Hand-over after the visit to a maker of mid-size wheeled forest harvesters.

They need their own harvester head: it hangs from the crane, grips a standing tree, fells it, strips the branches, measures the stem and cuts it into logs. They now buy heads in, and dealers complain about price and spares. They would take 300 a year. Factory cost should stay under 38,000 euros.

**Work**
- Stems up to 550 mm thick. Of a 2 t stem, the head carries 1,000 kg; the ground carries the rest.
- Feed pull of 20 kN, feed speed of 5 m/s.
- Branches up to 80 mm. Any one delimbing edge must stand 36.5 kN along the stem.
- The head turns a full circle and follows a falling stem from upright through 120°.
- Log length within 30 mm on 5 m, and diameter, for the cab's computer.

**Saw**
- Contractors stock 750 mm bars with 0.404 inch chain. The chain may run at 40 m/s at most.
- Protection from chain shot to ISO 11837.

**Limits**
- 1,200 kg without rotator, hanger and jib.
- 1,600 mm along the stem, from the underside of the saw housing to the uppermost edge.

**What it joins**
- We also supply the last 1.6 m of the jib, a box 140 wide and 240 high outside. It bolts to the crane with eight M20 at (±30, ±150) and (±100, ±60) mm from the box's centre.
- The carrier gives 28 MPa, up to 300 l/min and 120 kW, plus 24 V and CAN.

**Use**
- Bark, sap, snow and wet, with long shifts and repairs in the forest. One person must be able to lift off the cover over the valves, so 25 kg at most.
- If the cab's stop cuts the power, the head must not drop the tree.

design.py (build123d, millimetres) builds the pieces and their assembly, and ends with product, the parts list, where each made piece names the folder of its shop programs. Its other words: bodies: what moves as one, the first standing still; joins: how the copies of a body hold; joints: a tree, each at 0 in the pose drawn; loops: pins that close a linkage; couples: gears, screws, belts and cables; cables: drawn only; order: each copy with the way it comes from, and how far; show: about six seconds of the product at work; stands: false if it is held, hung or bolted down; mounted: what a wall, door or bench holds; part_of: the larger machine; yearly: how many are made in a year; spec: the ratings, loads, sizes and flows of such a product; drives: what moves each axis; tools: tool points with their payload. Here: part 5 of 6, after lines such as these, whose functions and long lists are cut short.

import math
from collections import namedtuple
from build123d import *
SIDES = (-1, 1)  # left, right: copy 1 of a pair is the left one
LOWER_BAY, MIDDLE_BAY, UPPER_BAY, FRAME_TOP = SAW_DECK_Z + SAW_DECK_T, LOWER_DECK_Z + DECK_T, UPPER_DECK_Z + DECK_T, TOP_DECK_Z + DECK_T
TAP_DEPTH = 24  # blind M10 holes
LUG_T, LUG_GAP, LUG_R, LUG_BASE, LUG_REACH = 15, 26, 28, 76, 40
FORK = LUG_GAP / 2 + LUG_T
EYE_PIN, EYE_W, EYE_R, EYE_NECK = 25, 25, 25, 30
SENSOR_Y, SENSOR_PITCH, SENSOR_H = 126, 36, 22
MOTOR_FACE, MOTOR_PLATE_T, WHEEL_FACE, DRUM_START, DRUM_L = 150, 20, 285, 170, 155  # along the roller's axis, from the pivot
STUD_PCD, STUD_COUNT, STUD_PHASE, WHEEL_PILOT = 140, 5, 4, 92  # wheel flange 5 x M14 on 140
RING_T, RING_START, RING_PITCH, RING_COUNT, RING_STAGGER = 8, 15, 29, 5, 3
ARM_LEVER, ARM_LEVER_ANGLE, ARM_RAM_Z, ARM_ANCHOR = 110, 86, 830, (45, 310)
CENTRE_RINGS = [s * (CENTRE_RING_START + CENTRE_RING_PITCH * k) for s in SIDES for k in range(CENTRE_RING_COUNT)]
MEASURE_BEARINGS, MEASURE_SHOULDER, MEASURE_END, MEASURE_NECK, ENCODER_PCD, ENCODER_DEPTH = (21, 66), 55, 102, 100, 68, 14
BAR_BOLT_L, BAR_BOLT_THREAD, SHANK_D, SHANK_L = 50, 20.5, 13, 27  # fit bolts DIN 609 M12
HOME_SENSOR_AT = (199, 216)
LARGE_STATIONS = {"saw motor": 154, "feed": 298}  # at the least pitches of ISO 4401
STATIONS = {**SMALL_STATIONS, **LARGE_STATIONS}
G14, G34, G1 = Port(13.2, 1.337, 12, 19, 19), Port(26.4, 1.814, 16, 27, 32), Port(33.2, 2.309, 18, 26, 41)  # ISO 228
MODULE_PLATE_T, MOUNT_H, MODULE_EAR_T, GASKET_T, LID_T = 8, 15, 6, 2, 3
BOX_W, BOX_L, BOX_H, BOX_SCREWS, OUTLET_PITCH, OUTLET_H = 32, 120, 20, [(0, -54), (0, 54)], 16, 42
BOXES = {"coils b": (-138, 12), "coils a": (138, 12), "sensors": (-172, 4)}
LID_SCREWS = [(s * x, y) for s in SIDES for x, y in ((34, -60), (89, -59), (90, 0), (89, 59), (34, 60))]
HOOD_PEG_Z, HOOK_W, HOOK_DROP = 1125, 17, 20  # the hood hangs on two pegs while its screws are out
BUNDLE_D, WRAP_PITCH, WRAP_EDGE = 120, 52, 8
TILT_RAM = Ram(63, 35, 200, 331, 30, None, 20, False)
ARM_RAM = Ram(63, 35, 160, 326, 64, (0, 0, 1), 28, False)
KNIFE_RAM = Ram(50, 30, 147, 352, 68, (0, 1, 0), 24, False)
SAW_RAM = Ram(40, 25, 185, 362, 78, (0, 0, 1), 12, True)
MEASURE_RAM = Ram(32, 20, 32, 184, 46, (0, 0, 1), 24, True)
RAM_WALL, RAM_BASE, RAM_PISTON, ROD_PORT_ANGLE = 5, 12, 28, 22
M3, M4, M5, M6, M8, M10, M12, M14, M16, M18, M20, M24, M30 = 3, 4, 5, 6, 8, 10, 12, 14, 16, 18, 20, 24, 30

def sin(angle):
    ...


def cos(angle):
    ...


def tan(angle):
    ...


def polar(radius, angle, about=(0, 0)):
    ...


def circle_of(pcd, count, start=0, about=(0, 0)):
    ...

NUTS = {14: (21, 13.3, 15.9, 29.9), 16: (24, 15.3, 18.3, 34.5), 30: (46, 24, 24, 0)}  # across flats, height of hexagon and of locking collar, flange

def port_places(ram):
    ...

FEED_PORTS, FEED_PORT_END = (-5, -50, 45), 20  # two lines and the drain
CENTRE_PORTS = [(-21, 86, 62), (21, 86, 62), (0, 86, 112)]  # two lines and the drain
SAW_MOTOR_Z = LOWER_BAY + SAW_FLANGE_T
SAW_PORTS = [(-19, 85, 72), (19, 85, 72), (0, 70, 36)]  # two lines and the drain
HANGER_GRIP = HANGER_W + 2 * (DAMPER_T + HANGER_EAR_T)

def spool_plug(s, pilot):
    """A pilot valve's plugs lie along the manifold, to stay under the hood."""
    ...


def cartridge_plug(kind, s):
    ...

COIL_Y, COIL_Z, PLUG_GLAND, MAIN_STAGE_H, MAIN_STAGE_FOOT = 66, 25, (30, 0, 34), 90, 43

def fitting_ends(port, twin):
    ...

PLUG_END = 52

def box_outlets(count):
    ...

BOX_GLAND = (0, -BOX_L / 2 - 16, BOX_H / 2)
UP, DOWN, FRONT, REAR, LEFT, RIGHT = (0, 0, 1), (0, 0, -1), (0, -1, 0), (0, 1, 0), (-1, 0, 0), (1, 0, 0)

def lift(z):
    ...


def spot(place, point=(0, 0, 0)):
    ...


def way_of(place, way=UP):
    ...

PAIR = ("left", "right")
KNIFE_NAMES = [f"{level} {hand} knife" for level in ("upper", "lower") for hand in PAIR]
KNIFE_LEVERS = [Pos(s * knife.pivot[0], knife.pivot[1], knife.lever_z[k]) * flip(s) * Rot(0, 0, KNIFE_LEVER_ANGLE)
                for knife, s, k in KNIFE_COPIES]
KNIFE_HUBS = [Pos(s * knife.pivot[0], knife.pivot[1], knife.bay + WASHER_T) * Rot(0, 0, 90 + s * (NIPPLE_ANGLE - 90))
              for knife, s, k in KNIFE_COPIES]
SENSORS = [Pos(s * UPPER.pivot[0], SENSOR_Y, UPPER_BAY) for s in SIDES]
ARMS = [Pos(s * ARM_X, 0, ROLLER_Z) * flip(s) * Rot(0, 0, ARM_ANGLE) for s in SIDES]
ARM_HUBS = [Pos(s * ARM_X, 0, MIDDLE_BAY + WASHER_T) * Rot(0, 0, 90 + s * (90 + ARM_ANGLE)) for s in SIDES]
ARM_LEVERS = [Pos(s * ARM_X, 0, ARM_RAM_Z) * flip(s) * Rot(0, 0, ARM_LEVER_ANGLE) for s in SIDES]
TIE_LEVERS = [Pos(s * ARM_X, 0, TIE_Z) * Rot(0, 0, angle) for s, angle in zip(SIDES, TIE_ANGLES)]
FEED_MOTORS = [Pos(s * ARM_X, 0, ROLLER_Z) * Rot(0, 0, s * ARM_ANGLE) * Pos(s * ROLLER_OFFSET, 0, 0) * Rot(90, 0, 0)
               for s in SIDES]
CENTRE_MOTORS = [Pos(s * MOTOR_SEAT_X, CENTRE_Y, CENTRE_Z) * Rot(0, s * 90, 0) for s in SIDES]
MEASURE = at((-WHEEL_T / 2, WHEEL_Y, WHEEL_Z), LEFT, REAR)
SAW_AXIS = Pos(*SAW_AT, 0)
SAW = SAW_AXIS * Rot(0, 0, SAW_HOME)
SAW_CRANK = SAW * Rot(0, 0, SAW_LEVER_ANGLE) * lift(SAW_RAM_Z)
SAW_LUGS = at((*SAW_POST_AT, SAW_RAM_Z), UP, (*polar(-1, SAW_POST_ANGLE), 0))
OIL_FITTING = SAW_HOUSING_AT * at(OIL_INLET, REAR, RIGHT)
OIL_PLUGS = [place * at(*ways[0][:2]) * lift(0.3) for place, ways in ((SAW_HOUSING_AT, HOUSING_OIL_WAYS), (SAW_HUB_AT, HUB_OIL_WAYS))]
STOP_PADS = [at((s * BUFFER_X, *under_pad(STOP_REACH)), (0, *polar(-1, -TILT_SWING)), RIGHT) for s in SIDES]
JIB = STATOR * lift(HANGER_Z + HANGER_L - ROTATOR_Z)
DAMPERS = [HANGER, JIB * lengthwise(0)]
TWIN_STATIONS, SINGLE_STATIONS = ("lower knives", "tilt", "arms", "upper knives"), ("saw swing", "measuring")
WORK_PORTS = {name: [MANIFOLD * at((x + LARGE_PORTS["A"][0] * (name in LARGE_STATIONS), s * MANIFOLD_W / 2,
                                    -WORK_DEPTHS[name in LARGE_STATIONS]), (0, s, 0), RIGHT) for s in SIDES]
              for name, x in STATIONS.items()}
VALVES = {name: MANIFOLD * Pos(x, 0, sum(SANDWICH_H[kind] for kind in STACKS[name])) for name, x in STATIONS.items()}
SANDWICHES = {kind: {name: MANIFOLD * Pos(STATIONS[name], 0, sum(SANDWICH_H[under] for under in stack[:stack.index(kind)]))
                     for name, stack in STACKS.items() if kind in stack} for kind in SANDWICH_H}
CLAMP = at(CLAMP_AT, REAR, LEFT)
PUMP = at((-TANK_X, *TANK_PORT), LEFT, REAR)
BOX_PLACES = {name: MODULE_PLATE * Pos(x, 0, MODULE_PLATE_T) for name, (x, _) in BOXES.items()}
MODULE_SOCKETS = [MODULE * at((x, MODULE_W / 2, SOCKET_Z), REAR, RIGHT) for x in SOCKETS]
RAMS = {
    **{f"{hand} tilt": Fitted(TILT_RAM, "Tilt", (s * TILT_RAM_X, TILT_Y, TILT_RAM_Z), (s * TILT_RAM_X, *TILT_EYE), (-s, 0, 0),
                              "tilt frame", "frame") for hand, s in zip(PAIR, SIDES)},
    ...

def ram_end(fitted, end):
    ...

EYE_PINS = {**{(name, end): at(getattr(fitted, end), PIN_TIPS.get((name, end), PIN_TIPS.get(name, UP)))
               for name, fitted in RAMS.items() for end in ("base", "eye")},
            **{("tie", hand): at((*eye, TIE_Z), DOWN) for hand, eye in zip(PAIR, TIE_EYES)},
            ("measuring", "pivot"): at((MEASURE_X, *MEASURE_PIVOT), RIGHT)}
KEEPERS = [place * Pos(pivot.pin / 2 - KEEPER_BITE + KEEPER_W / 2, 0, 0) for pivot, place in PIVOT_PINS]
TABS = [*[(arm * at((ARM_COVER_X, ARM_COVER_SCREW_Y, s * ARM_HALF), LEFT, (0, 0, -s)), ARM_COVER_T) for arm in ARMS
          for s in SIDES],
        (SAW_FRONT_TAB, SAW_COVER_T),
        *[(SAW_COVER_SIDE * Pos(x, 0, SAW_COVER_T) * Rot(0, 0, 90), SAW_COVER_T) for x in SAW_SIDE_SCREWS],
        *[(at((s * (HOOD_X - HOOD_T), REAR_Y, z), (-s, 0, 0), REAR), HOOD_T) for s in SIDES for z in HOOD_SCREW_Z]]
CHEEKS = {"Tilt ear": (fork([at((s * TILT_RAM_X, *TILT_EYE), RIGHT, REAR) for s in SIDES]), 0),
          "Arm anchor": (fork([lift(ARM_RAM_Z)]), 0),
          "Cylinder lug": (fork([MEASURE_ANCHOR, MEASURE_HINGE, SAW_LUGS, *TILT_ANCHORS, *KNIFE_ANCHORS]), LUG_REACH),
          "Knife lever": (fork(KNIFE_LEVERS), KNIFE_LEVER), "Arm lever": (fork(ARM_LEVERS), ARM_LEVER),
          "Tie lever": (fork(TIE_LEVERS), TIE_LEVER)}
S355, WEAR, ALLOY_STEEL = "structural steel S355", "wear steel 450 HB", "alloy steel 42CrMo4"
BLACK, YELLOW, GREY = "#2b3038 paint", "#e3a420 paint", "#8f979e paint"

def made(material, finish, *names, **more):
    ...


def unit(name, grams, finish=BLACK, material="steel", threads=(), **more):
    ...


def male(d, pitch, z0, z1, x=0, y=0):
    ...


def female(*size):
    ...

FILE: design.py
def cylinder(piece, ram, grams):
    name = f"hydraulic cylinder {ram.bore}/{ram.rod} x {ram.stroke}, for 25 mm pins, 280 bar"
    return {f"{piece} cylinder barrel": unit(name, grams[0]),
            f"{piece} cylinder rod": unit(name, grams[1], "chrome", "steel, hard chromed")}


def fitting(name, port, grams):
    return unit(f"hydraulic {name} with swivel hose ends, 350 bar", grams, "zinc steel",
                threads=[male(port.d, port.pitch, 0, -port.depth)])


ROTATOR_UNIT = "hydraulic vane motor rotator, 2700 N m, 100 kN axial load"
FEED_UNIT = "radial piston hydraulic motor 440 cc, 350 bar, wheel flange 5 x M14"
CENTRE_UNIT = "orbital hydraulic motor 326 cc, splined shaft 8 x 36 x 42, case drain"
SAW_UNIT = "bent axis hydraulic saw motor 19 cc, 9000 rpm, bearing nose for a sprocket, 25 mm keyed shaft"
BAR_UNIT = "harvester saw bar 75 cm, 0.404 inch, 2.0 gauge, with nose sprocket"

PIECES = {
    **made(S355, BLACK, "Saw box nose", "Saw box tail", "Saw post", "Saw deck", "Lower deck", "Upper deck", "Top deck",
           "Back wall", "Lower side", "Lower web", "Left roller wall", "Right roller wall", "Cheek", "Tilt socket",
           "Wall flange", "Bed plate", "Spine web", "Bay wall", "Top gusset", "Buffer bracket", "Buffer gusset", "Tilt ear", "Stop pad",
           "Cylinder lug", "Arm anchor", "Upper post", "Lower post", "Ear web", "Ear spacer", "Wing gusset", "Tab",
           "Motor guard", "Hose guard", "Keeper", "Manifold rail",
           "Jib flange", "Jib half", "Jib end plate", "Jib cheek", "Jib bulkhead", "Hose saddle", "Saddle cheek",
           "Bundle bracket", "Bracket gusset", "Tank end", "Module plate", "Tilt front skin", "Tilt rear skin",
           "Leg plate", "Shoulder plate", "Arch liner", "Knee gusset", "Crown rib", "Crown web", "Crown plate",
           "Tilt boss", "Tilt shelf", "Shelf gusset", "Cover stay", "Top knife base", "Top knife back", "Top knife rib",
           "Arm hub", "Arm plate", "Motor plate", "Arm web", "Roller guard", "Arm lever",
           "Tie lever", "Motor cover", "Roller disc", "Centre drum", "Centre disc", "Centre hub", "Measuring arm",
           "Measuring housing", "Saw hub", "Saw lever", "Tension lug", "Floor rib", "Floor prop",
           "Saw cover wall", "Saw cover side", "Saw cover roof"),
    **made(S355, YELLOW, "Upper knife hub", "Lower knife hub", "Knife lever"),
    **made(S355, GREY, "Left tilt cover", "Right tilt cover", "Side drum"),
    **made(ALLOY_STEEL, GREY, "Side spike ring", "Centre spike ring"),
    **made(S355, "zinc steel", "Manifold", "Saw housing", "Bar pad", "Bar clamp", "Tension slide", "Chain catcher"),
    **made("cast steel", YELLOW, "Upper knife arm", "Lower knife arm"),
    **made(WEAR, "steel", "Upper blade", "Lower blade", "Top blade", "Bed strip", "Measuring wheel"),
    **made(WEAR, BLACK, "Saw floor", "Butt knife", "Lower bed strip", "Wear strip", "Bar holder", "Shot guard", "Tie link"),
    **made(ALLOY_STEEL, "zinc steel", "Arm pin", "Tilt pin", "Upper knife pin", "Lower knife pin", "Eye pin", "Measuring shaft"),
    **made("phosphor bronze", "bronze", "Large thrust washer", "Small thrust washer"),
    **made("mild steel S235", BLACK, "Hood shell", "Left hood side", "Right hood side", "Hood handle", "Tank shell"),
    **made("aluminium 6061-T6", "anodised aluminium", "Module case", "Module lid"),
    **made("rubber NBR", "black rubber", "Module gasket"),
    **made("FR4", "green", "Control board"),
    "Hanger link": unit("rotator cross link for two 35 mm pins at right angles", 8700),
    "Hanger pin": unit("flanged damper pin 35 x 130, M30", 2200, "#4b4f57 paint",
                       threads=[male(30, 3.5, -HANGER_GRIP - 3, -HANGER_GRIP - 34)]),
    "Friction disc": unit("swing damper friction disc 88 x 35.5 x 4", 40, "black", "phenolic laminate"),
    "Disc spring": unit("disc spring 70 x 35.5 x 4, pressed flat", 92, "blackened steel", "spring steel"),
    "Hanger nut": unit("all-metal lock nut M30", 230, "zinc steel", threads=[female(30, 3.5, 0, 24)]),
    **{name: unit(f"all-metal flange lock nut ISO 7044 M{d}, class 10", grams, "zinc steel", threads=[female(d, 2, 0, NUTS[d][2])])
       for name, d, grams in (("Roller nut", M14, 32), ("Rotator nut", M16, 48))},
    "Rotator stator": unit(ROTATOR_UNIT, 33000), "Rotator rotor": unit(ROTATOR_UNIT, 22000),
    "Feed motor case": unit(FEED_UNIT, 24000),
    "Feed motor shaft": unit(FEED_UNIT, 7000, "#4b4f57 paint",
                             threads=[male(14, 2, WHEEL_FACE, WHEEL_FACE + 28, *p) for p in circle_of(STUD_PCD, STUD_COUNT)]),
    "Centre motor case": unit(CENTRE_UNIT, 15000), "Centre motor shaft": unit(CENTRE_UNIT, 2500, "steel"),
    "Saw motor case": unit(SAW_UNIT, 8000),
    "Saw motor shaft": unit(SAW_UNIT, 1000, "steel", threads=[female(10, 1.5, 0.5, TAP_DEPTH)]),
    "Sprocket": unit("harvester drive sprocket 0.404 inch, 13 teeth, 25 mm keyed hub", 470, "steel", "hardened steel"),
    "Saw bar": unit(BAR_UNIT, 3030, YELLOW, "hardened steel"), "Nose sprocket": unit(BAR_UNIT, 70, "steel", "hardened steel"),

    "Bar bolt": unit("hexagon fit bolt DIN 609 M12 x 50, shank 13 k6, class 10.9", 65, "blackened steel",
                     threads=[male(M12, 1.75, BAR_BOLT_THREAD - BAR_BOLT_L, -BAR_BOLT_L)]),
    "Saw chain": unit("harvester saw chain 0.404 inch, 2.0 gauge, 93 drive links", 665, "steel", "hardened steel"),
    **cylinder("Tilt", TILT_RAM, (3300, 2800)), **cylinder("Arm", ARM_RAM, (3000, 2600)),
    **cylinder("Knife", KNIFE_RAM, (2900, 2100)),
    **cylinder("Measuring", MEASURE_RAM, (750, 900)), **cylinder("Saw", SAW_RAM, (1800, 1900)),
    "Small valve": unit("solenoid directional valve ISO 4401-03, 4/3, 350 bar, two coils 24 V 30 W with plugs", 2000,
                        "zinc steel"),
    "Large valve": unit("proportional valve ISO 4401-07, piloted and drained internally, 300 l/min, 350 bar, "
                        "two coils 24 V 20 W with plugs", 10000, "zinc steel"),
    "Throttle valve": unit("sandwich twin throttle check valve ISO 4401-03, meter-out, 350 bar", 900, "zinc steel"),
    "Piston throttle": unit("sandwich throttle valve ISO 4401-03, in port A, for both directions, 80 l/min, 350 bar", 900, "zinc steel"),
    "Pressure valve": unit("sandwich proportional reducing and relieving valve ISO 4401-03, 350 bar, coil 24 V 20 W with plug",
                           1500, "zinc steel"),
    "Float valve": unit("sandwich port relief and solenoid float valve ISO 4401-03, make-up checks, 80 l/min, 350 bar, "
                        "coil 24 V 20 W with plug", 1800, "zinc steel"),
    "Flow regulator": unit("sandwich pressure compensated flow regulator ISO 4401-07, set to 160 l/min, 350 bar", 5000, "zinc steel"),
    "Reducing valve": unit("sandwich pressure reducing and relieving valve ISO 4401-03, 350 bar, setting screw with lock nut",
                           1100, "zinc steel"),
    "Shock valve": unit("sandwich twin port relief valve with make-up checks ISO 4401-07, 350 bar", 5500, "zinc steel"),
    "Small fitting": fitting("stud fitting G1/4", G14, 70), "Small tee": fitting("twin outlet stud G1/4", G14, 190),
    "Large fitting": fitting("stud fitting G3/4", G34, 260), "Large tee": fitting("twin outlet stud G3/4", G34, 650),
    "Inlet fitting": fitting("stud fitting G1 and swivel elbow", G1, 900),
    "Screw plug": unit("screw plug DIN908 M24x1.5 with captive seal, 400 bar, hexagon socket 12", 59, "zinc steel",
                       threads=[male(24, 1.5, 0, -14)]),
    "Filling coupling": unit("oil filling coupling M24x1.5 with check valve and dust cap", 260, "zinc steel",
                             threads=[male(M24, 1.5, 0, -12)]),
    "Breather": unit("tank breather M24x1.5 with roll-over valve", 90, "black", "aluminium", [male(M24, 1.5, 0, -12)]),
    "Oil pump": unit("solenoid chain oil pump 24 V 20 W", 550, "zinc steel", threads=[male(24, 1.5, 0, -14)]),
    **{f"{size} edge trim": unit(f"rubber edge trim {height} x 6 x 2, {length} long", grams, "black rubber", "rubber NBR")
       for size, height, length, grams in (("Tall", 10, 1030, 36), ("Small", 10, 480, 17), ("Wide", 10, 450, 16),
                                           ("Lower", 22, 410, 26), ("Upper", 22, 370, 24))},
    "Bundle grommet": unit("split hose bundle grommet with two lips, for a 130 mm hole in 8 mm plate", 420, "black rubber", "rubber"),
    "Buffer": unit("polyurethane rubber stop buffer 60 x 40 M10, 90 Shore A, 400 J", 200, "black rubber", "rubber",
                   [male(10, 1.5, 0, -14)]),
    "Rubber mount": unit("rubber buffer mount 20 x 15 M6, stud and tapped hole", 14, "black rubber", "rubber",
                         [male(6, 1, 0, -8), female(6, 1, MOUNT_H, MOUNT_H - 7)]),
    "Large bush": unit("wrapped composite bush 50 x 55 x 40", 125, "tin-plated steel",
                       "mild steel strip with sintered bronze and acetal lining with grease pockets"),
    "Small bush": unit("wrapped composite bush 40 x 44 x 40", 79, "tin-plated steel",
                       "mild steel strip with sintered bronze and acetal lining with grease pockets"),
    "Eye bush": unit("wrapped composite bush 25 x 28 x 25", 23, "tin-plated steel",
                     "mild steel strip with sintered bronze and acetal lining with grease pockets"),
    "Grease nipple": unit("straight cone grease nipple M6, DIN 71412", 3.1, "zinc steel", "zinc steel", [male(6, 1, -5.5, 0)]),
    "Circlip": unit("shaft circlip DIN 471 25 x 1.2, groove 23.9 x 1.3", 1.8, "blackened spring steel", "spring steel",
                    flexible=True),
    "Hub circlip": unit("shaft circlip DIN 471 85 x 3, groove 81.5 x 3.15", 36, "blackened spring steel", "spring steel",
                        flexible=True),
    "Wheel bearing outer": {"bought": "BEARING 6205"}, "Wheel bearing inner": {"bought": "BEARING 6205"},
    "Saw bearing outer": unit("sealed ball bearing 61817, 85 x 110 x 13", 150, "steel", "bearing steel 100Cr6"),
    "Saw bearing inner": unit("sealed ball bearing 61817, 85 x 110 x 13", 120, "steel", "bearing steel 100Cr6"),
    "Shaft seal": unit("rotary shaft seal 35 x 52 x 7, type A, nbr", 18, "black rubber", "rubber"),
    "Oil way plug": unit("press-in sealing plug for a reamed 6 mm hole", 1, "steel"),
    "Encoder magnet": unit("diametral encoder magnet in a brass cup 8 x 5", 2, "brass", "brass"),
    "Length encoder": unit("contactless magnetic encoder cap, 24 V, quadrature, IP67", 190, "black", "aluminium"),
    "Diameter sensor": unit("magnetic angle reader, 24 V, 0 to 10 V, IP67", 60, "black", "aluminium"),
    "Magnet strip": unit("coded magnet segment for a 75 mm hub", 15, "black", "ferrite"),
    "Home sensor": unit("inductive sensor M18, long barrel, 12 mm range, 24 V, IP67", 110, "stainless steel", "stainless steel",
                        [male(18, 1, 0, -88)]),
    "Module socket": unit("keyed round panel socket M20, 16 pins, 8 A, IP67", 35, "nickel", "brass",
                          [male(20, 1.5, 0, -11), male(22, 1, 5, 16)]),
    "Module plug": unit("keyed round cable plug, 16 pins, 8 A, IP67, for one 11 mm cable", 60, "black", "brass", [female(22, 1, 5, 16)]),
    "Coil box": unit("potted junction box, 12 outlets M8 of 2 A, IP67, with its trunk cable", 190, "black", "polyamide"),
    "Sensor box": unit("potted junction box, 4 outlets M8 of four pins, IP67, with its trunk cable", 140, "black", "polyamide"),
    **{name: unit(f"socket head stacking bolt for sandwich valves, {d} x {length}, class 12.9, from their maker's bolt kit", grams,
                  "blackened steel", threads=[male(d, pitch, 24 - length, -length)])
       for name, d, pitch, length, grams in (("Small valve screw", M5, 0.8, 140, 23), ("Tilt valve screw", M5, 0.8, 180, 29),
                                             ("Middle saw valve screw", M6, 1, 160, 38))},
    **{name: {"bought": size} for size, names in {
        "ISO4017 M8x25": ["Wheel screw"], "ISO4017 M8x35": ["Tension screw"],
        "ISO4017 M10x16": ["Cover screw"],
        "ISO4017 M10x20": ["Tilt cover screw", "Keeper screw", "Sprocket screw"], "ISO4762 M8x30": ["Saw housing screw"],
        "ISO4017 M10x40": ["Catcher screw"],
        "ISO4762 M14x25": ["Guard bolt"], "ISO7089 M14": ["Guard washer"], "ISO7380 M10x20": ["Guard screw"],
        "ISO4017 M16x35": ["Top knife bolt"], "ISO7089 M16": ["Top knife washer", "Rotator washer"],
        "ISO4017 M16x90": ["Rotator bolt"], "ISO4762 M3x6": ["Board screw"], "ISO4762 M4x12": ["Lid screw"],
        "ISO4762 M5x20": ["Encoder screw"], "ISO4762 M5x30": ["Sensor screw"], "ISO4762 M6x110": ["Middle valve screw"],
        "ISO4762 M4x30": ["Box screw"], "ISO4762 M10x160": ["Saw valve screw"], "ISO4762 M10x12": ["Hood peg"],
        "ISO4762 M6x12": ["Module screw"], "ISO4762 M10x30": ["Saw motor screw"],
        "ISO4762 M10x110": ["Large valve screw"], "ISO4762 M12x35": ["Feed motor screw", "Centre motor screw"],
        "ISO4762 M12x110": ["Manifold screw"], "ISO10642 M8x25": ["Holder screw"], "ISO10642 M8x16": ["Pad screw"],
        "ISO2338 8x12": ["Bar dowel"], "ORING 85x3": ["Swivel seal"]}.items() for name in names},
    "Sprocket washer": unit("large washer ISO 7093 M10", 12, "zinc steel"),
}


def of(name, *numbers):
    return [f"{name}-{n}" for n in numbers]


def some(name, count, lot=0):
    """The copies of one lot of a piece that comes in lots of count."""
    return of(name, *range(lot * count + 1, (lot + 1) * count + 1))


def firsts(*names):
    return [f"{name}-1" for name in names]


JOINS = []


def put(names, *moves, **joins):
    """A step. Moves are (way, length), from the place outward; joins name what each copy is fixed to."""
    names = [names] if isinstance(names, str) else names
    for kind, others in joins.items():
        JOINS.extend([name, other, kind] for name in names for other in ([others] if isinstance(others, str) else others))
    if len(moves) == 1:
        return {"put": names, "from": list(Vector(moves[0][0]).normalized()), "travel": moves[0][1]}
    return {"put": names, "path": [list(Vector(way).normalized() * length) for way, length in moves]}


GROUPS = {}


def group(name, steps, *moves):
    GROUPS[name] = members(steps)
    return [{"group": name, "steps": steps}, put("@" + name, *moves)]


def members(steps):
    return [copy for step in steps for name in step.get("put", []) for copy in (GROUPS[name[1:]] if name[0] == "@" else [name])]


def begin(name):
    return {"put": [name]}


def welded(names, way, length, *others):
    """MAG fillet welds; preheated where wear steel takes part."""
    return put(names, (way, length), weld=others)


def bushed(hub_copy, place, bush, lot, nipple):
    low, high = some(bush, 2, lot)
    return [put(low, (way_of(place, DOWN), 60), press=hub_copy), put(high, (way_of(place), 60), press=hub_copy),
            put(f"Grease nipple-{nipple}", (way_of(place, RIGHT), 120))]


PIN_NUMBER = {key: k + 1 for k, key in enumerate(EYE_PINS)}
CHEEK_HOLES = {f"{name}-{k + 1}": spot(place, (reach, 0, LUG_T / 2)) for name, (places, reach) in CHEEKS.items()
               for k, place in enumerate(places)}
CHEEK_HOLES.update({f"Arm anchor-{k + 1}": spot(place, (0, ARM_ANCHOR[1], LUG_T / 2))
                    for k, place in enumerate(CHEEKS["Arm anchor"][0])})


def pinned(key, way, length, clear=64, clip_way=None, onward=()):
    place, pin, clip = EYE_PINS[key], f"Eye pin-{PIN_NUMBER[key]}", f"Circlip-{PIN_NUMBER[key]}"
    head = spot(place, (0, 0, -FORK))
    seat = RAM_COPIES[key[0]][1] if key[1] == "eye" and RAMS[key[0]].ram.forked else min(CHEEK_HOLES,
                                                                                         key=lambda cheek: math.dist(CHEEK_HOLES[cheek], head))
    return [put(pin, (way_of(place, DOWN), clear), (way, length), *onward, press=seat),
            put(clip, (way_of(place), 6.5), (clip_way or way, length), snap=pin)]


def kept(number, *screw_moves):
    place = KEEPERS[number - 1]
    return [put(f"Keeper-{number}", (way_of(place, RIGHT), 10), *screw_moves),
            put(some("Keeper screw", 2, number - 1), *screw_moves)]


RAM_COPIES = {}
for ram_name, fitted in RAMS.items():
    ram_number = 1 + sum(other.piece == fitted.piece for other in list(RAMS.values())[:len(RAM_COPIES)])
    RAM_COPIES[ram_name] = [f"{fitted.piece} cylinder {part}-{ram_number}" for part in ("barrel", "rod")]


def ram_way(name):
    return tuple((Vector(RAMS[name].eye) - Vector(RAMS[name].base)).normalized())


def post_steps(level, deck, lot):
    return [step for n in (1, 2)
            for step in (welded(f"{level} post-{n}", UP, 350, deck),
                         welded(some("Cylinder lug", 2, lot + n - 1), FRONT, 450, f"{level} post-{n}"))]


def ear_steps(k):
    """A closed box on the lower deck's wing leads the tilt cylinder's push into cheek and back wall."""
    n, out = k + 1, (SIDES[k], 0, 0)
    inner, outer, spacers = f"Tilt ear-{k + 2}", f"Tilt ear-{3 * k + 1}", some("Ear spacer", 2, k)
    return [welded(f"Wing gusset-{n}", out, 400, "Lower deck-1", f"Lower side-{n}", "Saw deck-1"),
            welded(f"Ear web-{n}", UP, 500, "Lower deck-1", f"Cheek-{n}"),
            welded(f"Stop pad-{n}", REAR, 250, "Lower deck-1", f"Cheek-{n}", f"Ear web-{n}"),
            welded(inner, UP, 500, "Lower deck-1", f"Ear web-{n}", f"Stop pad-{n}"),
            welded(spacers, UP, 500, "Lower deck-1", inner), welded(outer, UP, 500, "Lower deck-1", *spacers)]


ROLLER_WALLS = firsts("Left roller wall", "Right roller wall")
FRAME_STEPS = [
    begin("Saw deck-1"),
    welded("Butt knife-1", FRONT, 400, "Saw deck-1"),
    *group("saw anchor", [begin("Saw post-1"), welded(some("Cylinder lug", 2, 2), way_of(SAW_LUGS, RIGHT), 60, "Saw post-1")],
           (DOWN, 60)),
    welded("Saw box nose-1", DOWN, 200, "Saw deck-1"), welded("Saw box tail-1", DOWN, 200, "Saw deck-1"),
    welded("Floor prop-1", DOWN, 200, "Saw deck-1"), welded("Floor rib-1", DOWN, 80, "Floor prop-1", "Saw box tail-1"),
    welded("Saw floor-1", DOWN, 60, *firsts("Saw box nose", "Saw box tail", "Saw post", "Floor prop", "Floor rib")),
    welded(some("Lower web", 2), UP, 60, "Saw deck-1"),
    welded("Lower bed strip-1", UP, 250, "Saw deck-1", *some("Lower web", 2)),
    welded(some("Lower side", 2), UP, 250, "Saw deck-1"),
    *post_steps("Lower", "Saw deck-1", 7),
    welded("Lower deck-1", UP, 60, *some("Lower post", 2), *some("Lower web", 2), *some("Lower side", 2), "Lower bed strip-1"),
    welded(ROLLER_WALLS, UP, 60, "Lower deck-1"), welded("Hose guard-1", UP, 450, *ROLLER_WALLS),
    welded(some("Cheek", 2), UP, 500, "Lower deck-1"),
    *[welded(f"Tilt socket-{k + 1}", (s, 0, 0), 450, f"Cheek-{k + 1}") for k, s in enumerate(SIDES)],
    *[welded(f"Wall flange-{k}", UP, 420, ROLLER_WALLS[k - 1]) for k in (1, 2)],
    *ear_steps(0), *ear_steps(1),
    welded("Upper deck-1", UP, 60, *ROLLER_WALLS, *some("Cheek", 2), *some("Wall flange", 2)),
    *post_steps("Upper", "Upper deck-1", 5),
    welded("Bay wall-1", UP, 350, "Upper deck-1"), welded(some("Cylinder lug", 2, 1), FRONT, 450, "Bay wall-1"),
    welded("Spine web-1", UP, 300, "Bay wall-1"),
    welded("Bed plate-1", FRONT, 350, "Upper deck-1", "Spine web-1"), welded("Bed strip-1", FRONT, 350, "Bed plate-1"),
    welded(some("Buffer bracket", 2), UP, 350, "Upper deck-1"),
    *[welded(f"Buffer gusset-{n}", UP, 350, "Upper deck-1", f"Buffer bracket-{n}") for n in (1, 2)],
    *group("back wall",
           [begin("Back wall-1"), welded([*some("Cylinder lug", 2), *some("Arm anchor", 2)], FRONT, 60, "Back wall-1")],
           (REAR, 200)),
    welded(some("Top gusset", 2), UP, 350, "Back wall-1", "Upper deck-1"),
    welded("Top deck-1", UP, 60, "Back wall-1", "Bay wall-1", "Bed plate-1", "Spine web-1", *some("Top gusset", 2),
           *some("Upper post", 2)),
    welded([*some("Manifold rail", 2), *some("Bracket gusset", 2), "Tank shell-1"], REAR, 250, "Back wall-1"),
    welded(some("Tank end", 2), REAR, 250, "Back wall-1", "Tank shell-1"), welded("Module plate-1", REAR, 60, *some("Tank end", 2)),
    welded("Bundle bracket-1", REAR, 250, "Back wall-1", *some("Bracket gusset", 2)),
    welded(of("Tab", 5, 6, 7), UP, 1100, "Saw deck-1"), welded(of("Tab", *range(8, 14)), REAR, 250, "Back wall-1"),
]
JOINS += [["Saw post-1", "Saw deck-1", "weld"],
          *[["Back wall-1", other, "weld"]
            for other in (*firsts("Saw deck", "Lower deck", "Upper deck"), *some("Lower side", 2), *ROLLER_WALLS,
                          *some("Cheek", 2), *some("Wing gusset", 2))]]
JOINS += [[anchor, wall, "weld"] for anchor in some("Arm anchor", 2) for wall in ROLLER_WALLS]


def knife_steps(k):
    level, n, s = ("Upper", "Lower")[k // 2], k % 2 + 1, SIDES[k % 2]
    hub_copy, arm, edge = f"{level} knife hub-{n}", f"{level} knife arm-{n}", f"{level} blade-{n}"
    steps = [begin(hub_copy), welded(some("Knife lever", 2, k), way_of(KNIFE_LEVERS[k], RIGHT), 80, hub_copy),
             welded(arm, (s, -0.35, 0), 150, hub_copy), welded(edge, (-s, -0.3, 0), 500, arm),
             *bushed(hub_copy, KNIFE_HUBS[k], "Small bush", k, k + 5)]
    if k < 2:
        steps.append(put(f"Magnet strip-{n}", ((-s, 1, 0), 200), glue=hub_copy))
    out = ((s, 0, 0) if k < 2 else (s, -2, 0), 600)
    return [*group(KNIFE_NAMES[k], steps, out), put(some("Small thrust washer", 2, k), out),
            put(f"{level} knife pin-{n}", *([(UP, 400)] if k < 2 else [(UP, 275), ((s, 0, 0), 500)])),
            *kept(k + 5, *([(UP, 60)] if k < 2 else [(DOWN, 40), (FRONT, 450)])),
            *pinned((KNIFE_NAMES[k], "eye"), (s, -0.3 if k < 2 else -0.1, 0), 600, clip_way=(s, -0.1, 0))]


def arm_steps(k):
    n, arm, axis = k + 1, ARMS[k], way_of(FEED_MOTORS[k])
    hub_copy, plates, motor_plate, shell = f"Arm hub-{n}", some("Arm plate", 2, k), f"Motor plate-{n}", f"Side drum-{n}"
    frame = [begin(hub_copy), welded(some("Arm lever", 2, k), way_of(ARM_LEVERS[k], RIGHT), 80, hub_copy),
             welded(f"Arm web-{n}", axis, 80, hub_copy), welded(motor_plate, axis, 80, f"Arm web-{n}"),
             *[welded(plate, way_of(arm, (0, 0, s)), 300, hub_copy, motor_plate, f"Arm web-{n}")
               for plate, s in zip(plates, SIDES)],
             welded(f"Roller guard-{n}", way_of(arm, RIGHT), 100, motor_plate, *plates),
             welded(some("Tie lever", 2, k), way_of(TIE_LEVERS[k], RIGHT), 500, hub_copy),
             *[welded(tab, way_of(arm, RIGHT), 150, plate) for tab, plate in zip(some("Tab", 2, k), plates)],
             *bushed(hub_copy, ARM_HUBS[k], "Large bush", k, n)]
    roller = [begin(shell), welded(f"Roller disc-{n}", axis, 80, shell),
              *[welded(ring, axis, 200, shell) for ring in some("Side spike ring", RING_COUNT, k)]]
    GROUPS[f"{PAIR[k]} arm frame"] = members(frame)
    return [*group(f"{PAIR[k]} arm", [*frame, put([f"Feed motor case-{n}", f"Feed motor shaft-{n}"], (axis, 350)),
                                      put(some("Feed motor screw", 6, k), (axis, 250)),
                                      *group(f"{PAIR[k]} roller", roller, (axis, 200)),
                                      put(some("Roller nut", STUD_COUNT, k), (axis, 80))], (ram_way(f"{PAIR[k]} arm"), 600)),
            put(some("Large thrust washer", 2, k), ((SIDES[k], 0, 0), 450)), put(f"Arm pin-{n}", (UP, 900)),
            *kept(n, (UP, 400)), *pinned((f"{PAIR[k]} arm", "eye"), (SIDES[k], 0.3, 0), 450)]


def tilt_frame_steps():
    skins = firsts("Tilt front skin", "Tilt rear skin")
    box = [*some("Leg plate", 4), *some("Shoulder plate", 2), "Arch liner-1", *some("Crown rib", 2)]
    steps = [begin(skins[0]), welded(some("Leg plate", 2), DOWN, 500, skins[0]),
             welded(of("Leg plate", 3, 4), DOWN, 600, skins[0]), welded("Arch liner-1", REAR, 300, skins[0]),
             welded(some("Crown rib", 2), REAR, 400, skins[0], "Arch liner-1"),
             welded("Crown web-1", UP, 300, "Arch liner-1", *some("Crown rib", 2)),
             welded(some("Shoulder plate", 2), REAR, 400, skins[0]),
             welded(skins[1], REAR, 200, *box), welded("Crown plate-1", (0, 0.1, 1), 150, skins[0], "Crown web-1",
                                                       *some("Crown rib", 2), *some("Shoulder plate", 2))]
    for k, s in enumerate(SIDES):
        n, outer, out = k + 1, f"Leg plate-{k + 3}", (s, 0, 0)
        steps += [welded(some("Knee gusset", 2, k), (-s, 0, -1), 100, f"Leg plate-{n}", "Arch liner-1"),
                  welded(f"Tilt boss-{n}", out, 150, f"Leg plate-{n}", outer),
                  welded([f"Tilt shelf-{n}", f"Cover stay-{n}"], out, 60, outer),
                  welded(some("Cylinder lug", 2, k + 3), REAR, 200, f"Tilt shelf-{n}"),
                  welded(some("Shelf gusset", 2, k), out, 150, outer, f"Tilt shelf-{n}")]
    for k, s in enumerate(SIDES):
        low, high = some("Large bush", 2, k + 2)
        steps += [put(low, ((-s, 0, 0), 60), (DOWN, 150), press=f"Tilt boss-{k + 1}"),
                  put(high, ((s, 0, 0), 150), press=f"Tilt boss-{k + 1}"), put(f"Grease nipple-{k + 3}", (DOWN, 60))]
    steps += [put(firsts("Rotator stator", "Rotator rotor"), (UP, 150)),
              *[put(some(name, 3, lot), (DOWN, 92), (way, 300)) for name in ("Rotator washer", "Rotator bolt")
                for lot, way in enumerate((REAR, FRONT))],
              put(of("Rotator nut", 1, 2, 3), (UP, 30), (REAR, 300)), put(of("Rotator nut", 4, 5, 6), (UP, 30), (FRONT, 300))]
    steps = group("tilt frame", steps, (UP, 800))
    for k, s in enumerate(SIDES):
        name = f"{PAIR[k]} tilt"
        steps += [put(f"Large thrust washer-{k + 5}", (REAR, 450)), put(f"Tilt pin-{k + 1}", ((s, 0, 0), 450)),
                  *kept(k + 3, ((-s, 0, 0), 30), (REAR, 450)),
                  {**put(RAM_COPIES[name], (DOWN, 70), ((s, 0, 0), 300)), "turn": {"at": RAMS[name].base, "axis": RIGHT, "angle": 10}},
                  *pinned((name, "base"), REAR, 450, clip_way=UP), *pinned((name, "eye"), REAR, 450)]
    return steps


MEASURE_STEPS = [
    begin("Measuring housing-1"), welded("Measuring arm-1", LEFT, 80, "Measuring housing-1"),
    put(of("Eye bush", 2, 3), (LEFT, 40), press="Measuring arm-1"),
    put(firsts("Wheel bearing outer", "Wheel bearing inner"), (RIGHT, 60)),
    put("Shaft seal-1", (RIGHT, 40), press="Measuring housing-1"), put("Measuring shaft-1", (RIGHT, 120)),
    put(["Wheel bearing outer-2", "Wheel bearing inner-2"], (LEFT, 60)),
    put(f"Circlip-{len(EYE_PINS) + 1}", (LEFT, 40), snap="Measuring shaft-1"),
    put("Encoder magnet-1", (LEFT, 40), glue="Measuring shaft-1"), put("Length encoder-1", (LEFT, 40)),
    put(some("Encoder screw", 3), (LEFT, 40)),
    put("Measuring wheel-1", (RIGHT, 40)), put(some("Wheel screw", 4), (RIGHT, 40)),
]
JOINS += [[f"{kind} bearing {ring}-{n}", seat, "press"] for n in (1, 2) for kind, ring, seat in
          (("Wheel", "outer", "Measuring housing-1"), ("Wheel", "inner", "Measuring shaft-1"),
           ("Saw", "outer", "Saw hub-1"))]

OUT_OF_BOX, BAR_FRONT = ((1, -0.5, 0), 900), way_of(SAW, FRONT)
SAW_STEPS = [
    put(RAM_COPIES["saw"], ((1, -1, 0), 70), (DOWN, 40), ((1, -1, 0), 110), ((1, -0.3, 0), 1200)),
    *pinned(("saw", "base"), FRONT, 100, onward=[(UP, 15), (BAR_FRONT, 700)]),
    *group("saw hub", [begin("Saw hub-1"), welded("Saw lever-1", way_of(SAW_CRANK, RIGHT), 60, "Saw hub-1"),
                       put("Eye bush-1", (UP, 60), press="Saw lever-1"),
                       put("Oil way plug-2", (way_of(OIL_PLUGS[1], DOWN), 30), press="Saw hub-1"),
                       put(some("Swivel seal", 2), (UP, 70), press="Saw hub-1"),
                       put(firsts("Saw bearing outer", "Saw bearing inner"), (DOWN, 40)),
                       put(["Saw bearing outer-2", "Saw bearing inner-2"], (UP, 40))], ((1, -0.5, 0), 170), (BAR_FRONT, 700)),
    *pinned(("saw", "eye"), DOWN, 125, clip_way=(0.7, -1, 0)),
    *group("saw housing", [begin("Saw housing-1"), put("Oil way plug-1", (UP, 30), press="Saw housing-1"),
                           put("Small fitting-5", (REAR, 40))], (UP, 1200)),
    put(some("Saw housing screw", 6), (UP, 1100)), put("Hub circlip-1", (DOWN, 200), snap="Saw housing-1"),
    *group("bar holder", [begin("Bar holder-1"), welded("Tension lug-1", UP, 40, "Bar holder-1"),
                          welded("Shot guard-1", DOWN, 60, "Bar holder-1"),
                          put("Tension slide-1", (UP, 40)), put("Tension screw-1", (way_of(SAW, RIGHT), 60)),
                          put("Chain catcher-1", (DOWN, 40)), put("Catcher screw-1", (DOWN, 60))], (DOWN, 12), OUT_OF_BOX),
    put(some("Holder screw", 6), (DOWN, 200)),
    put(firsts("Saw motor case", "Saw motor shaft"), (UP, 1200)), put(some("Saw motor screw", 4), (UP, 1100)),
    *[put(name, (DOWN, 200)) for name in firsts("Sprocket", "Sprocket washer", "Sprocket screw")],
    put("Bar pad-1", (DOWN, 10), (BAR_FRONT, 900)), put(some("Pad screw", 2), (DOWN, 25), (BAR_FRONT, 900)),
    put(firsts("Saw bar", "Nose sprocket"), (DOWN, 10), (BAR_FRONT, 900)),
    *group("bar clamp", [begin("Bar clamp-1"), put(some("Bar dowel", 2), (UP, 30), press="Bar clamp-1")], (DOWN, 10),
           (BAR_FRONT, 900)),
    put(some("Bar bolt", 2), (DOWN, 54), (BAR_FRONT, 900)),
    {"put": ["Saw chain-1"], "in_place": "wound"},
    *group("saw cover", [begin("Saw cover wall-1"), welded("Saw cover side-1", RIGHT, 100, "Saw cover wall-1"),
                         welded("Saw cover roof-1", UP, 120, "Saw cover wall-1", "Saw cover side-1")], (UP, 1100)),
    *[put(f"Cover screw-{n}", (way_of(TABS[n - 1][0], DOWN), 25), (FRONT, 400)) for n in (5, 6, 7)],
]

MANIFOLD_STEPS = [
    begin("Manifold-1"), put(some("Screw plug", 2), (DOWN, 40)),
    *[put([*of("Small fitting", n, n + 2), *of("Small tee", n, n + 2, n + 4, n + 6), f"Large fitting-{n}", f"Large tee-{n}"],
          ((s, 0, 0), 40)) for n, s in enumerate(SIDES, 1)],
]
MODULE_STEPS = [
    begin("Module case-1"), put("Control board-1", (REAR, 50)), put(some("Board screw", 4), (REAR, 50)),
    put(some("Module socket", 4), (DOWN, 30)),
    put("Module gasket-1", (REAR, 20)), put("Module lid-1", (REAR, 20)), put(some("Lid screw", len(LID_SCREWS)), (REAR, 30)),
    put(some("Module plug", 4), (DOWN, 30)),
]
TOP_KNIFE_STEPS = [begin("Top knife base-1"), welded("Top knife back-1", UP, 40, "Top knife base-1"),
                   welded(some("Top knife rib", 2), UP, 120, "Top knife base-1", "Top knife back-1"),
                   welded("Top blade-1", FRONT, 150, "Top knife back-1")]
JIB_STEPS = [
    begin("Jib half-2"), welded("Jib half-1", UP, 100, "Jib half-2"),
    welded("Jib flange-1", way_of(JIB, FRONT), 60, *some("Jib half", 2)),
    welded("Jib end plate-1", way_of(JIB, REAR), 60, *some("Jib half", 2)),
    welded(some("Jib cheek", 2), way_of(JIB, REAR), 60, "Jib end plate-1"),
    welded("Saddle cheek-1", DOWN, 100, "Jib half-2"), welded("Hose saddle-1", DOWN, 200, "Saddle cheek-1"),
    welded("Saddle cheek-2", way_of(JIB, RIGHT), 400, "Jib half-2", "Hose saddle-1"),
    welded("Jib bulkhead-1", way_of(JIB, RIGHT), 100, "Jib half-2"),
    put("Bundle grommet-2", (DOWN, 300), press="Jib bulkhead-1"), put(of("Small fitting", 6, 7), (way_of(JIB, REAR), 200)),
]


def damper_steps(k):
    place, n = DAMPERS[k], k + 1
    return [put(some("Friction disc", 2, k), (way_of(place, RIGHT), 750)), put(f"Hanger pin-{n}", (way_of(place), 800)),
            put(f"Disc spring-{n}", (way_of(place, DOWN), 750)), put(f"Hanger nut-{n}", (way_of(place, DOWN), 750))]


# Screws are of grade 10.9 and go in with thread locker, which is not listed as a join
ORDER = [
    *FRAME_STEPS,
    put(some("Buffer", 2), (REAR, 450)), put(of("Buffer", 3, 4), (way_of(STOP_PADS[0]), 300)),
    put(some("Lower edge trim", 2), (UP, 25), (FRONT, 700), glue="Lower deck-1"),
    put(some("Upper edge trim", 2), (UP, 110), (FRONT, 700), glue="Upper deck-1"),
    put("Home sensor-1", (UP, 140), (RIGHT, 350)),
    *[step for name, s in zip(KNIFE_NAMES[2:], SIDES)
      for step in (put(RAM_COPIES[name], (ram_way(name), 900)), *pinned((name, "base"), (-s, 0, 0), 600, 90, FRONT))],
    *knife_steps(2), *knife_steps(3),
    *SAW_STEPS,
    put(RAM_COPIES["measuring"], (FRONT, 56), (LEFT, 140), (UP, 50), (FRONT, 850)),
    *pinned(("measuring", "base"), (1, -1, 0.25), 900, 64, (-1, -1, 0.5)),
    *[step for name in ("left arm", "right arm")
      for step in (put(RAM_COPIES[name], (ram_way(name), 900)), *pinned((name, "base"), FRONT, 70, onward=[(UP, 40), (FRONT, 580)]))],
    *[step for name in KNIFE_NAMES[:2]
      for step in (put(RAM_COPIES[name], (ram_way(name), 900)), *pinned((name, "base"), FRONT, 650))],
    *group("measuring unit", MEASURE_STEPS, (DOWN, 180), (FRONT, 700)), *pinned(("measuring", "pivot"), LEFT, 600),
    *pinned(("measuring", "eye"), LEFT, 600),
    *group("centre roller",
           [begin("Centre drum-1"), *[step for n, s in enumerate(SIDES, 1)
                                      for step in (welded(f"Centre disc-{n}", (s, 0, 0), 60, "Centre drum-1"),
                                                   welded(f"Centre hub-{n}", (s, 0, 0), 80, f"Centre disc-{n}"))],
                             *[welded(ring, (math.copysign(1, x), 0, 0), 160, "Centre drum-1")
                               for ring, x in zip(some("Centre spike ring", 8), CENTRE_RINGS)]], (FRONT, 800)),
    *[step for n, s in enumerate(SIDES, 1)
      for step in (put([f"Centre motor case-{n}", f"Centre motor shaft-{n}"], ((s, 0, 0), 600)),
                   put(some("Centre motor screw", 4, n - 1), ((s, 0, 0), 600)))],
    *[step for n in (1, 2)
      for step in group(f"{PAIR[n - 1]} motor guard",
                        [begin(f"Motor guard-{n}"), welded(f"Wear strip-{n}", FRONT, 30, f"Motor guard-{n}")], (FRONT, 550))],
    put(some("Guard washer", 2), (FRONT, 550)), put([*some("Guard bolt", 2), *some("Guard screw", 4)], (FRONT, 550)),
    *arm_steps(0),
    *group("tie link", [begin("Tie link-1"), put(of("Eye bush", 4, 5), (UP, 40), press="Tie link-1"),
                        put("Grease nipple-9", (LEFT, 30)), put("Grease nipple-10", (RIGHT, 30))], (FRONT, 650)),
    *arm_steps(1), *pinned(("tie", "left"), LEFT, 400),
    *pinned(("tie", "right"), (1, 0.6, 0), 600),
    *knife_steps(0), *knife_steps(1),
    *[step for n, s in enumerate(SIDES, 1)
      for step in (put(f"Diameter sensor-{n}", ((s, 0, 0), 60), ((s, -0.2, 0), 550)),
                   put(some("Sensor screw", 2, n - 1), (UP, 35), ((s, 0, 0), 600)))],
    *group("top knife", TOP_KNIFE_STEPS, (UP, 60)), put(some("Top knife washer", 4), (UP, 200)),
    put(some("Top knife bolt", 4), (UP, 200)),
    *tilt_frame_steps(),
    put([*some("Tall edge trim", 2), *some("Small edge trim", 4), *some("Wide edge trim", 2)], (REAR, 150), (UP, 1900),
        glue="Back wall-1"),
    put(["Filling coupling-1", "Screw plug-3"], (RIGHT, 120), (REAR, 300)), put("Breather-1", (LEFT, 120), (REAR, 300)),
    put("Oil pump-1", (LEFT, 70), (REAR, 300)), put(some("Rubber mount", 4), (REAR, 40)),
    *group("manifold", MANIFOLD_STEPS, (REAR, 300)), put(some("Manifold screw", 4), (REAR, 300)),
    *[put(f"Inlet fitting-{n}", (UP, 20), ((s, 0, 0), 120), (REAR, 400)) for n, s in enumerate(SIDES, 1)],
    put("Bundle grommet-1", (way_of(CLAMP), 200), press="Bundle bracket-1"),
    *[put(layer, (REAR, 250)) for layer in (
        ["Float valve-1", *some("Shock valve", 2)], ["Flow regulator-1", *some("Piston throttle", 3), *some("Throttle valve", 3)],
        [*some("Reducing valve", 3), *some("Pressure valve", 3)], [*some("Small valve", 6), *some("Large valve", 2)],
        [*some("Small valve screw", 20), *some("Tilt valve screw", 4), *some("Large valve screw", 4), *some("Saw valve screw", 4),
         *some("Middle valve screw", 2), *some("Middle saw valve screw", 2)])],
    *group("control module", MODULE_STEPS, (REAR, 250)), put(some("Module screw", 4), (REAR, 250)),
    put([*some("Coil box", 2), "Sensor box-1"], (REAR, 250)), put(some("Box screw", 6), (REAR, 250)),
    *[put(f"Hood peg-{n}", ((s, 0, 0), 15), (REAR, 450)) for n, s in enumerate(SIDES, 1)],
    *group("hood", [begin("Hood shell-1"),
                    *[step for n, (hand, s) in enumerate(zip(PAIR, SIDES), 1)
                      for step in (welded(f"{hand.title()} hood side-1", (s, 0, 0), 200, "Hood shell-1"),
                                   welded(f"Hood handle-{n}", (s, 0, 0), 100, f"{hand.title()} hood side-1"))]],
           (UP, HOOK_DROP), (REAR, 450)),
    *[step for k, s in enumerate(SIDES) for step in (
        put(of("Cover screw", 8 + 2 * k, 9 + 2 * k), ((s, 0, 0), 20), (REAR, 450)),
        put(f"{PAIR[k].title()} tilt cover-1", ((s, 0, 0), 300)), put(some("Tilt cover screw", 3, k), ((s, 0, 0), 250)),
        put(f"Motor cover-{k + 1}", (way_of(ARMS[k], RIGHT), 300)),
        put(some("Cover screw", 2, k), (way_of(ARMS[k], RIGHT), 150)))],
    put("Hanger link-1", (UP, 150)), *damper_steps(0), *group("jib", JIB_STEPS, (UP, 400)), *damper_steps(1),
]


def pin_copies(*keys):
    return [f"{piece}-{PIN_NUMBER[key]}" for key in keys for piece in ("Eye pin", "Circlip")]


BODIES = {
    "jib": [*GROUPS["jib"], "Hanger pin-2", "Disc spring-2", "Hanger nut-2", *some("Friction disc", 2, 1)],
    "hanger": ["Hanger link-1"],
    "rotator": [*firsts("Rotator stator", "Hanger pin", "Disc spring", "Hanger nut"), *some("Friction disc", 2)],
    "tilt frame": [*[copy for copy in GROUPS["tilt frame"] if copy != "Rotator stator-1"],
                   *firsts("Left tilt cover", "Right tilt cover"), *some("Tilt cover screw", 6),
                   *pin_copies(("left tilt", "base"), ("right tilt", "base"))],
    **{name: [*GROUPS[name], *pin_copies((name, "eye"))] for name in KNIFE_NAMES},
    **{f"{hand} arm": [*GROUPS[f"{hand} arm frame"], f"Feed motor case-{k + 1}", *some("Feed motor screw", 6, k),
                       f"Motor cover-{k + 1}", *some("Cover screw", 2, k),
                       *pin_copies((f"{hand} arm", "eye"), ("tie", hand))] for k, hand in enumerate(PAIR)},
    **{f"{hand} roller": [*GROUPS[f"{hand} roller"], f"Feed motor shaft-{k + 1}", *some("Roller nut", STUD_COUNT, k)]
       for k, hand in enumerate(PAIR)},
    "tie link": GROUPS["tie link"],
    "centre roller": [*GROUPS["centre roller"], *some("Centre motor shaft", 2)],
    "measuring arm": [*firsts("Measuring arm", "Measuring housing", "Shaft seal", "Length encoder"),
                      *some("Wheel bearing outer", 2), *some("Encoder screw", 3), *of("Eye bush", 2, 3)],
    "measuring wheel": [*firsts("Measuring shaft", "Measuring wheel", "Encoder magnet"), *some("Wheel bearing inner", 2),
                        *some("Wheel screw", 4), f"Circlip-{len(EYE_PINS) + 1}"],
    "saw bar": [*GROUPS["bar holder"], *GROUPS["bar clamp"], *[copy for copy in GROUPS["saw hub"] if "inner" not in copy],
                *firsts("Bar pad", "Saw bar", "Saw chain"), *some("Holder screw", 6), *some("Pad screw", 2), *some("Bar bolt", 2)],
    "nose sprocket": ["Nose sprocket-1"],
    "sprocket": firsts("Saw motor shaft", "Sprocket", "Sprocket washer", "Sprocket screw"),
    **{f"{name} barrel": parts[:1] for name, parts in RAM_COPIES.items()},
    **{f"{name} rod": parts[1:] + pin_copies((name, "eye")) * RAMS[name].ram.forked for name, parts in RAM_COPIES.items()},
}
BODIES["frame"] = [copy for copy in members(ORDER) if not any(copy in body for body in BODIES.values())]


def hinge(name, on, moves, point, axis, span=None, **more):
    return {"name": name, "type": "hinge", "on": on, "moves": moves, "at": list(point), "axis": list(axis),
            **({"range": list(span)} if span else {}), **more}


def ram_joints(name, fitted):
    out = math.dist(fitted.base, fitted.eye) - fitted.ram.closed
    return [hinge(f"{name} cylinder swivel", fitted.on, f"{name} barrel", fitted.base, fitted.axis),
            {"name": f"{name} cylinder", "type": "slide", "on": f"{name} barrel", "moves": f"{name} rod",
             "at": list(fitted.eye), "axis": list(ram_way(name)), "range": [-out, fitted.ram.stroke - out]}]


def drive(joint, by, rated, peak, speed):
    # No drive has a brake of its own: the valve's shut middle holds it
    return {"joint": joint, "by": by, "rated": rated, "peak": peak, "speed": speed, "brake": True}


GRIP = {**dict.fromkeys(KNIFE_NAMES, 58), "left arm": 42}

# Hoses and leads. An end is a body, a point, and the way out of its port.
End = namedtuple("End", "body at way")
LINE_D, MOTOR_HOSE_D, RAM_HOSE_D, OIL_HOSE_D, SUPPLY_D, LEAD_D, TAIL_D = 36, 28, 14, 8, 11, 5, 2.5
BEND_RATIO = 3.3


def end(body, place, point, way=UP):
    return End(body, Vector(spot(place, point)), Vector(way_of(place, way)))


def valve_port(station, side, k=0):
    twin = station in (*TWIN_STATIONS, "feed")
    return end("frame", WORK_PORTS[station][side], fitting_ends(G34 if station in LARGE_STATIONS else G14, twin)[k * twin])


def ram_port(name, side):
    ram = RAMS[name].ram
    if ram.ports:
        return end(f"{name} barrel", ram_end(RAMS[name], "base") * Pos(port_places(ram)[side], 0, 0),
                   Vector(ram.ports) * (ram.bore / 2 + RAM_WALL + ram.nipple), ram.ports)
    way = Vector(polar(1, SIDES[side] * ROD_PORT_ANGLE))
    return end(f"{name} rod", ram_end(RAMS[name], "eye"), way * (EYE_R + ram.nipple), way)


def feed_port(k, port):
    return end(f"{PAIR[k]} arm", FEED_MOTORS[k], (0, FEED_PORTS[port], FEED_PORT_END), DOWN)


def centre_port(k, port):
    """The two motors face each other, so the oil enters one by its first port and the other by its second."""
    return end("frame", CENTRE_MOTORS[k], CENTRE_PORTS[port], REAR)


def saw_port(port):
    return end("frame", SAW_AXIS * lift(SAW_MOTOR_Z), SAW_PORTS[port], REAR)


def bundle_end(x, y):
    return end("frame", CLAMP, (-x, y, -4), DOWN)


def plug_end(k):
    return end("frame", MODULE_SOCKETS[k], (0, 0, PLUG_END))

def station_of(name):
    return {"tilt": "tilt", "arm": "arms", "knife": f"{name.split()[0]} knives", "measuring": "measuring",
            "saw": "saw swing"}[name.split()[-1]]


def coil_leads(side):
    return {f"{station} coil {'ab'[side]}": end("frame", VALVES[station] * spool_plug(SIDES[side], station in LARGE_STATIONS),
                                                PLUG_GLAND, RIGHT)
            for station in sorted(STATIONS, key=STATIONS.get)}


def cartridge_leads(kind, s):
    return {f"{station} {kind}": end("frame", place * cartridge_plug(kind, s), PLUG_GLAND, RIGHT)
            for station, place in SANDWICHES[kind].items()}


LEADS = {
    "coils a": {**coil_leads(0), **cartridge_leads("float", -1), "pump": end("frame", PUMP, (42, 0, 40), RIGHT)},
    "coils b": {**coil_leads(1), **cartridge_leads("pressure", 1)},
    "sensors": {"length": end("measuring arm", MEASURE, (55, 0, MEASURE_END + 6), RIGHT),
                **{f"{hand} diameter": end("frame", place, (0, 28, SENSOR_H / 2), REAR) for hand, place in zip(PAIR, SENSORS)},
                "saw home": end("frame", Pos(*HOME_SENSOR_AT, LOWER_BAY), (0, 0, 22))},
}
LINES = {
    **{f"{hand} feed": (MOTOR_HOSE_D, valve_port("feed", k, 1), feed_port(k, 1)) for k, hand in enumerate(PAIR)},
    **{f"{hand} series": (MOTOR_HOSE_D, centre_port(1 - k, 1), feed_port(k, 0)) for k, hand in enumerate(PAIR)},
    **{f"{hand} centre": (MOTOR_HOSE_D, valve_port("feed", k, 0), centre_port(k, 0)) for k, hand in enumerate(PAIR)},
    **{f"saw motor {'AB'[side]}": (MOTOR_HOSE_D, valve_port("saw motor", side), saw_port(side)) for side in (0, 1)},
    **{f"{name} {'AB'[side]}": (RAM_HOSE_D, valve_port(station_of(name), side, "right" in name), ram_port(name, side))
       for name in RAMS for side in (0, 1)},
    **{f"{hand} drain": (RAM_HOSE_D, bundle_end(s * 44, 10), feed_port(k, 2)) for k, (hand, s) in enumerate(zip(PAIR, SIDES))},
    **{f"{hand} centre drain": (RAM_HOSE_D, bundle_end(s * 24, 16), centre_port(k, 2))
       for k, (hand, s) in enumerate(zip(PAIR, SIDES))},
    "saw drain": (RAM_HOSE_D, bundle_end(-10, 36), saw_port(2)),
    "chain oil": (OIL_HOSE_D, end("frame", PUMP, (0, 0, 80)),
                  end("frame", OIL_FITTING, fitting_ends(G14, False)[0])),
    "supply": (SUPPLY_D, plug_end(1), bundle_end(12, 38)),
    **{f"{box} trunk": (SUPPLY_D, plug_end(k), end("frame", BOX_PLACES[box], BOX_GLAND, FRONT))
       for box, k in (("coils a", 0), ("sensors", 2), ("coils b", 3))},
    **{name: (LEAD_D, end("frame", BOX_PLACES[box], (*outlet, OUTLET_H)), far) for box, leads in LEADS.items()
       for outlet, (name, far) in zip(box_outlets(BOXES[box][1])[::-1], leads.items())},
}

# The way of each line: the run out of its first port, the corners, and the run into its second port
# The feed, series and drain hoses of the side motors lie in bows that hold 130 mm of slack or more; the arms draw 115 as they close
ROUTES = {
    "left feed": [105, (-260, 285, 835), (-205, 210, 770), (-280, 195, 610), 135],
    "right feed": [90, (270, 445, 715), (225, 220, 500), 110],
    "left series": [110, (-5, 275, 650), (-55, 190, 970), (-225, 165, 665), 200],
    "right series": [85, (-75, 320, 690), (110, 345, 505), (200, 165, 725), 185],
    "left centre": [125, (-220, 315, 655), 35],
    "right centre": [145, 120],
    "saw motor A": [84, (-235, 245, 520), (-265, 190, 380), (-500, 25, 295), 5],
    "saw motor B": [215, (170, 300, 525), (-240, 220, 330), 45],
    "left tilt A": [85, (-270, 190, 560), (-440, 185, 545), 40],
    "left tilt B": [95, (180, 290, 560), (-115, 245, 540), (-435, 120, 505), 75],
    "right tilt A": [50, (-175, 315, 600), (315, 185, 515), (440, 215, 540), 100],
    "right tilt B": [45, (215, 135, 500), (435, 205, 570), 55],
    "left arm A": [50, (-180, 285, 650), 25],
    "left arm B": [50, (175, 310, 785), (-135, 260, 685), (-190, 200, 710), 30],
    "right arm A": [80, (-170, 295, 785), (85, 340, 680), 20],
    "right arm B": [80, (210, 280, 740), 85],
    "upper left knife A": [95, (-130, 340, 1025), 40],
    "upper left knife B": [75, (140, 320, 1025), 55],
    "upper right knife A": [105, 105],
    "upper right knife B": [110, (130, 340, 1030), 25],
    "lower left knife A": [65, (-120, 335, 325), 35],
    "lower left knife B": [40, (190, 305, 560), (-10, 275, 515), 57],
    "lower right knife A": [80, (-165, 370, 395), (-150, 310, 365), 95],
    "lower right knife B": [60, (160, 385, 320), 20],
    "measuring A": [40, (-210, 270, 875), 45],
    "measuring B": [100, (150, 345, 985), (-125, 310, 1020), 120],
    "saw A": [35, (-230, 370, 350), 30],
    "saw B": [45, (210, 205, 420), 40],
    "left drain": [33, (-125, 425, 995), (-205, 390, 815), (-260, 165, 505), (-320, 80, 645), 125],
    "right drain": [27, (135, 415, 1040), (170, 400, 740), (255, 155, 505), (320, 80, 645), 123],
    "left centre drain": [35, (-100, 415, 1025), (-215, 380, 875), (-215, 260, 690), 28],
    "right centre drain": [27, (75, 425, 1065), (225, 360, 675), 86],
    "saw drain": [44, (-170, 445, 1020), (-255, 400, 830), (-260, 300, 590), (-235, 185, 320), 21],
    "chain oil": [10, (-240, 365, 315), (-270, 310, 305), (-445, 40, 230), 7],
    "supply": [97, (-190, 435, 420), (-120, 505, 930), (-110, 480, 1015), (0, 465, 1015), 42],
    "coils a trunk": [95, 40],
    "sensors trunk": [42, (120, 480, 270), 15],
    "coils b trunk": [95, 40],
    "saw swing coil a": [6, (-150, 560, 470), 9],
    "lower knives coil a": [10, 15],
    "saw motor coil a": [13, (-150, 590, 490), 13],
    "tilt coil a": [12, (-150, 565, 490), 14],
    "feed coil a": [44, (-135, 610, 625), 14],
    "measuring coil a": [40, 16],
    "arms coil a": [18, (-170, 595, 470), 15],
    "upper knives coil a": [20, (-105, 540, 520), 17],
    "tilt float": [9, (-135, 570, 445), 5],
    "pump": [29, (-110, 515, 335), 9],
    "saw swing coil b": [9, 15],
    "lower knives coil b": [11, 25],
    "saw motor coil b": [40, 16],
    "tilt coil b": [22, (160, 645, 585), 14],
    "feed coil b": [9, (105, 610, 525), 18],
    "measuring coil b": [38, 16],
    "arms coil b": [20, (155, 510, 560), 16],
    "upper knives coil b": [13, (185, 560, 510), 14],
    "lower knives pressure": [20, (115, 555, 465), 33],
    "arms pressure": [26, (170, 595, 495), 115],
    "upper knives pressure": [23, (160, 565, 580), 12],
    "length": [17, (195, 535, 480), (170, 325, 670), 70],
    "left diameter": [31, (205, 490, 510), (165, 325, 625), (70, 255, 700), (-130, 185, 930), 12],
    "right diameter": [29, (160, 410, 645), (190, 255, 870), 22],
    "saw home": [13, (195, 540, 385), (215, 300, 280), 10],
}


def hose(d, through):
    return {"d": d, "finish": "black rubber", "through": [[body, list(point), list(way)] for body, point, way in through]}


def cable(d, first, last, route):
    """Straight runs and bends; the last bend moves with the body that the line ends on, unless that is a roller arm or the measuring arm."""
    corners = [first.at, first.at + first.way * route[0], *map(Vector, route[1:-1]), last.at + last.way * route[-1], last.at]
    through = [(first.body, first.at, first.way)]
    for before, corner, after in zip(corners, corners[1:], corners[2:]):
        come, go = (corner - before).normalized(), (after - corner).normalized()
        turn, radius = come.get_angle(go), BEND_RATIO * d
        steps, inward = math.ceil(turn / 20), (go - come * go.dot(come)).normalized()
        start = corner - come * radius * tan(turn / 2)
        body = last.body if after == last.at and not last.body.endswith("arm") else first.body
        for angle in (turn * k / steps for k in range(steps + 1)):
            point = start + come * radius * sin(angle) + inward * radius * (1 - cos(angle))
            if min((point - through[-1][1]).length, (point - last.at).length) > d / 2:
                through.append((body, point, come * cos(angle) + inward * sin(angle)))
    return hose(d, [*through, (last.body, last.at, -last.way)])


def stretch(body, points, ways):
    """Points along a stretch of the bundle, six for each turn of its wrap."""
    with BuildLine() as path:
        Spline(*points, tangents=ways)
    line = path.edge()
    count = 6 * round(line.length / WRAP_PITCH)
    return [End(body, line @ (k / count), line % (k / count)) for k in range(count + 1)]


def wrap_edge(points):
    """The raised edge of the spiral wrap along a stretch; it runs out at both ends, where the bundle flexes most."""
    out, through = points[0].way.cross(Vector(RIGHT)), []
    for k, (body, middle, way) in enumerate(points):
        out = (out - way * out.dot(way)).normalized()
        spoke = out.rotate(Axis((0, 0, 0), way), -60 * k) * (BUNDLE_D / 2 - 1) * min(k, len(points) - 1 - k, 6) / 6
        through.append(End(body, middle + spoke, (spoke.cross(way) + way * WRAP_PITCH / math.tau).normalized()))
    return through
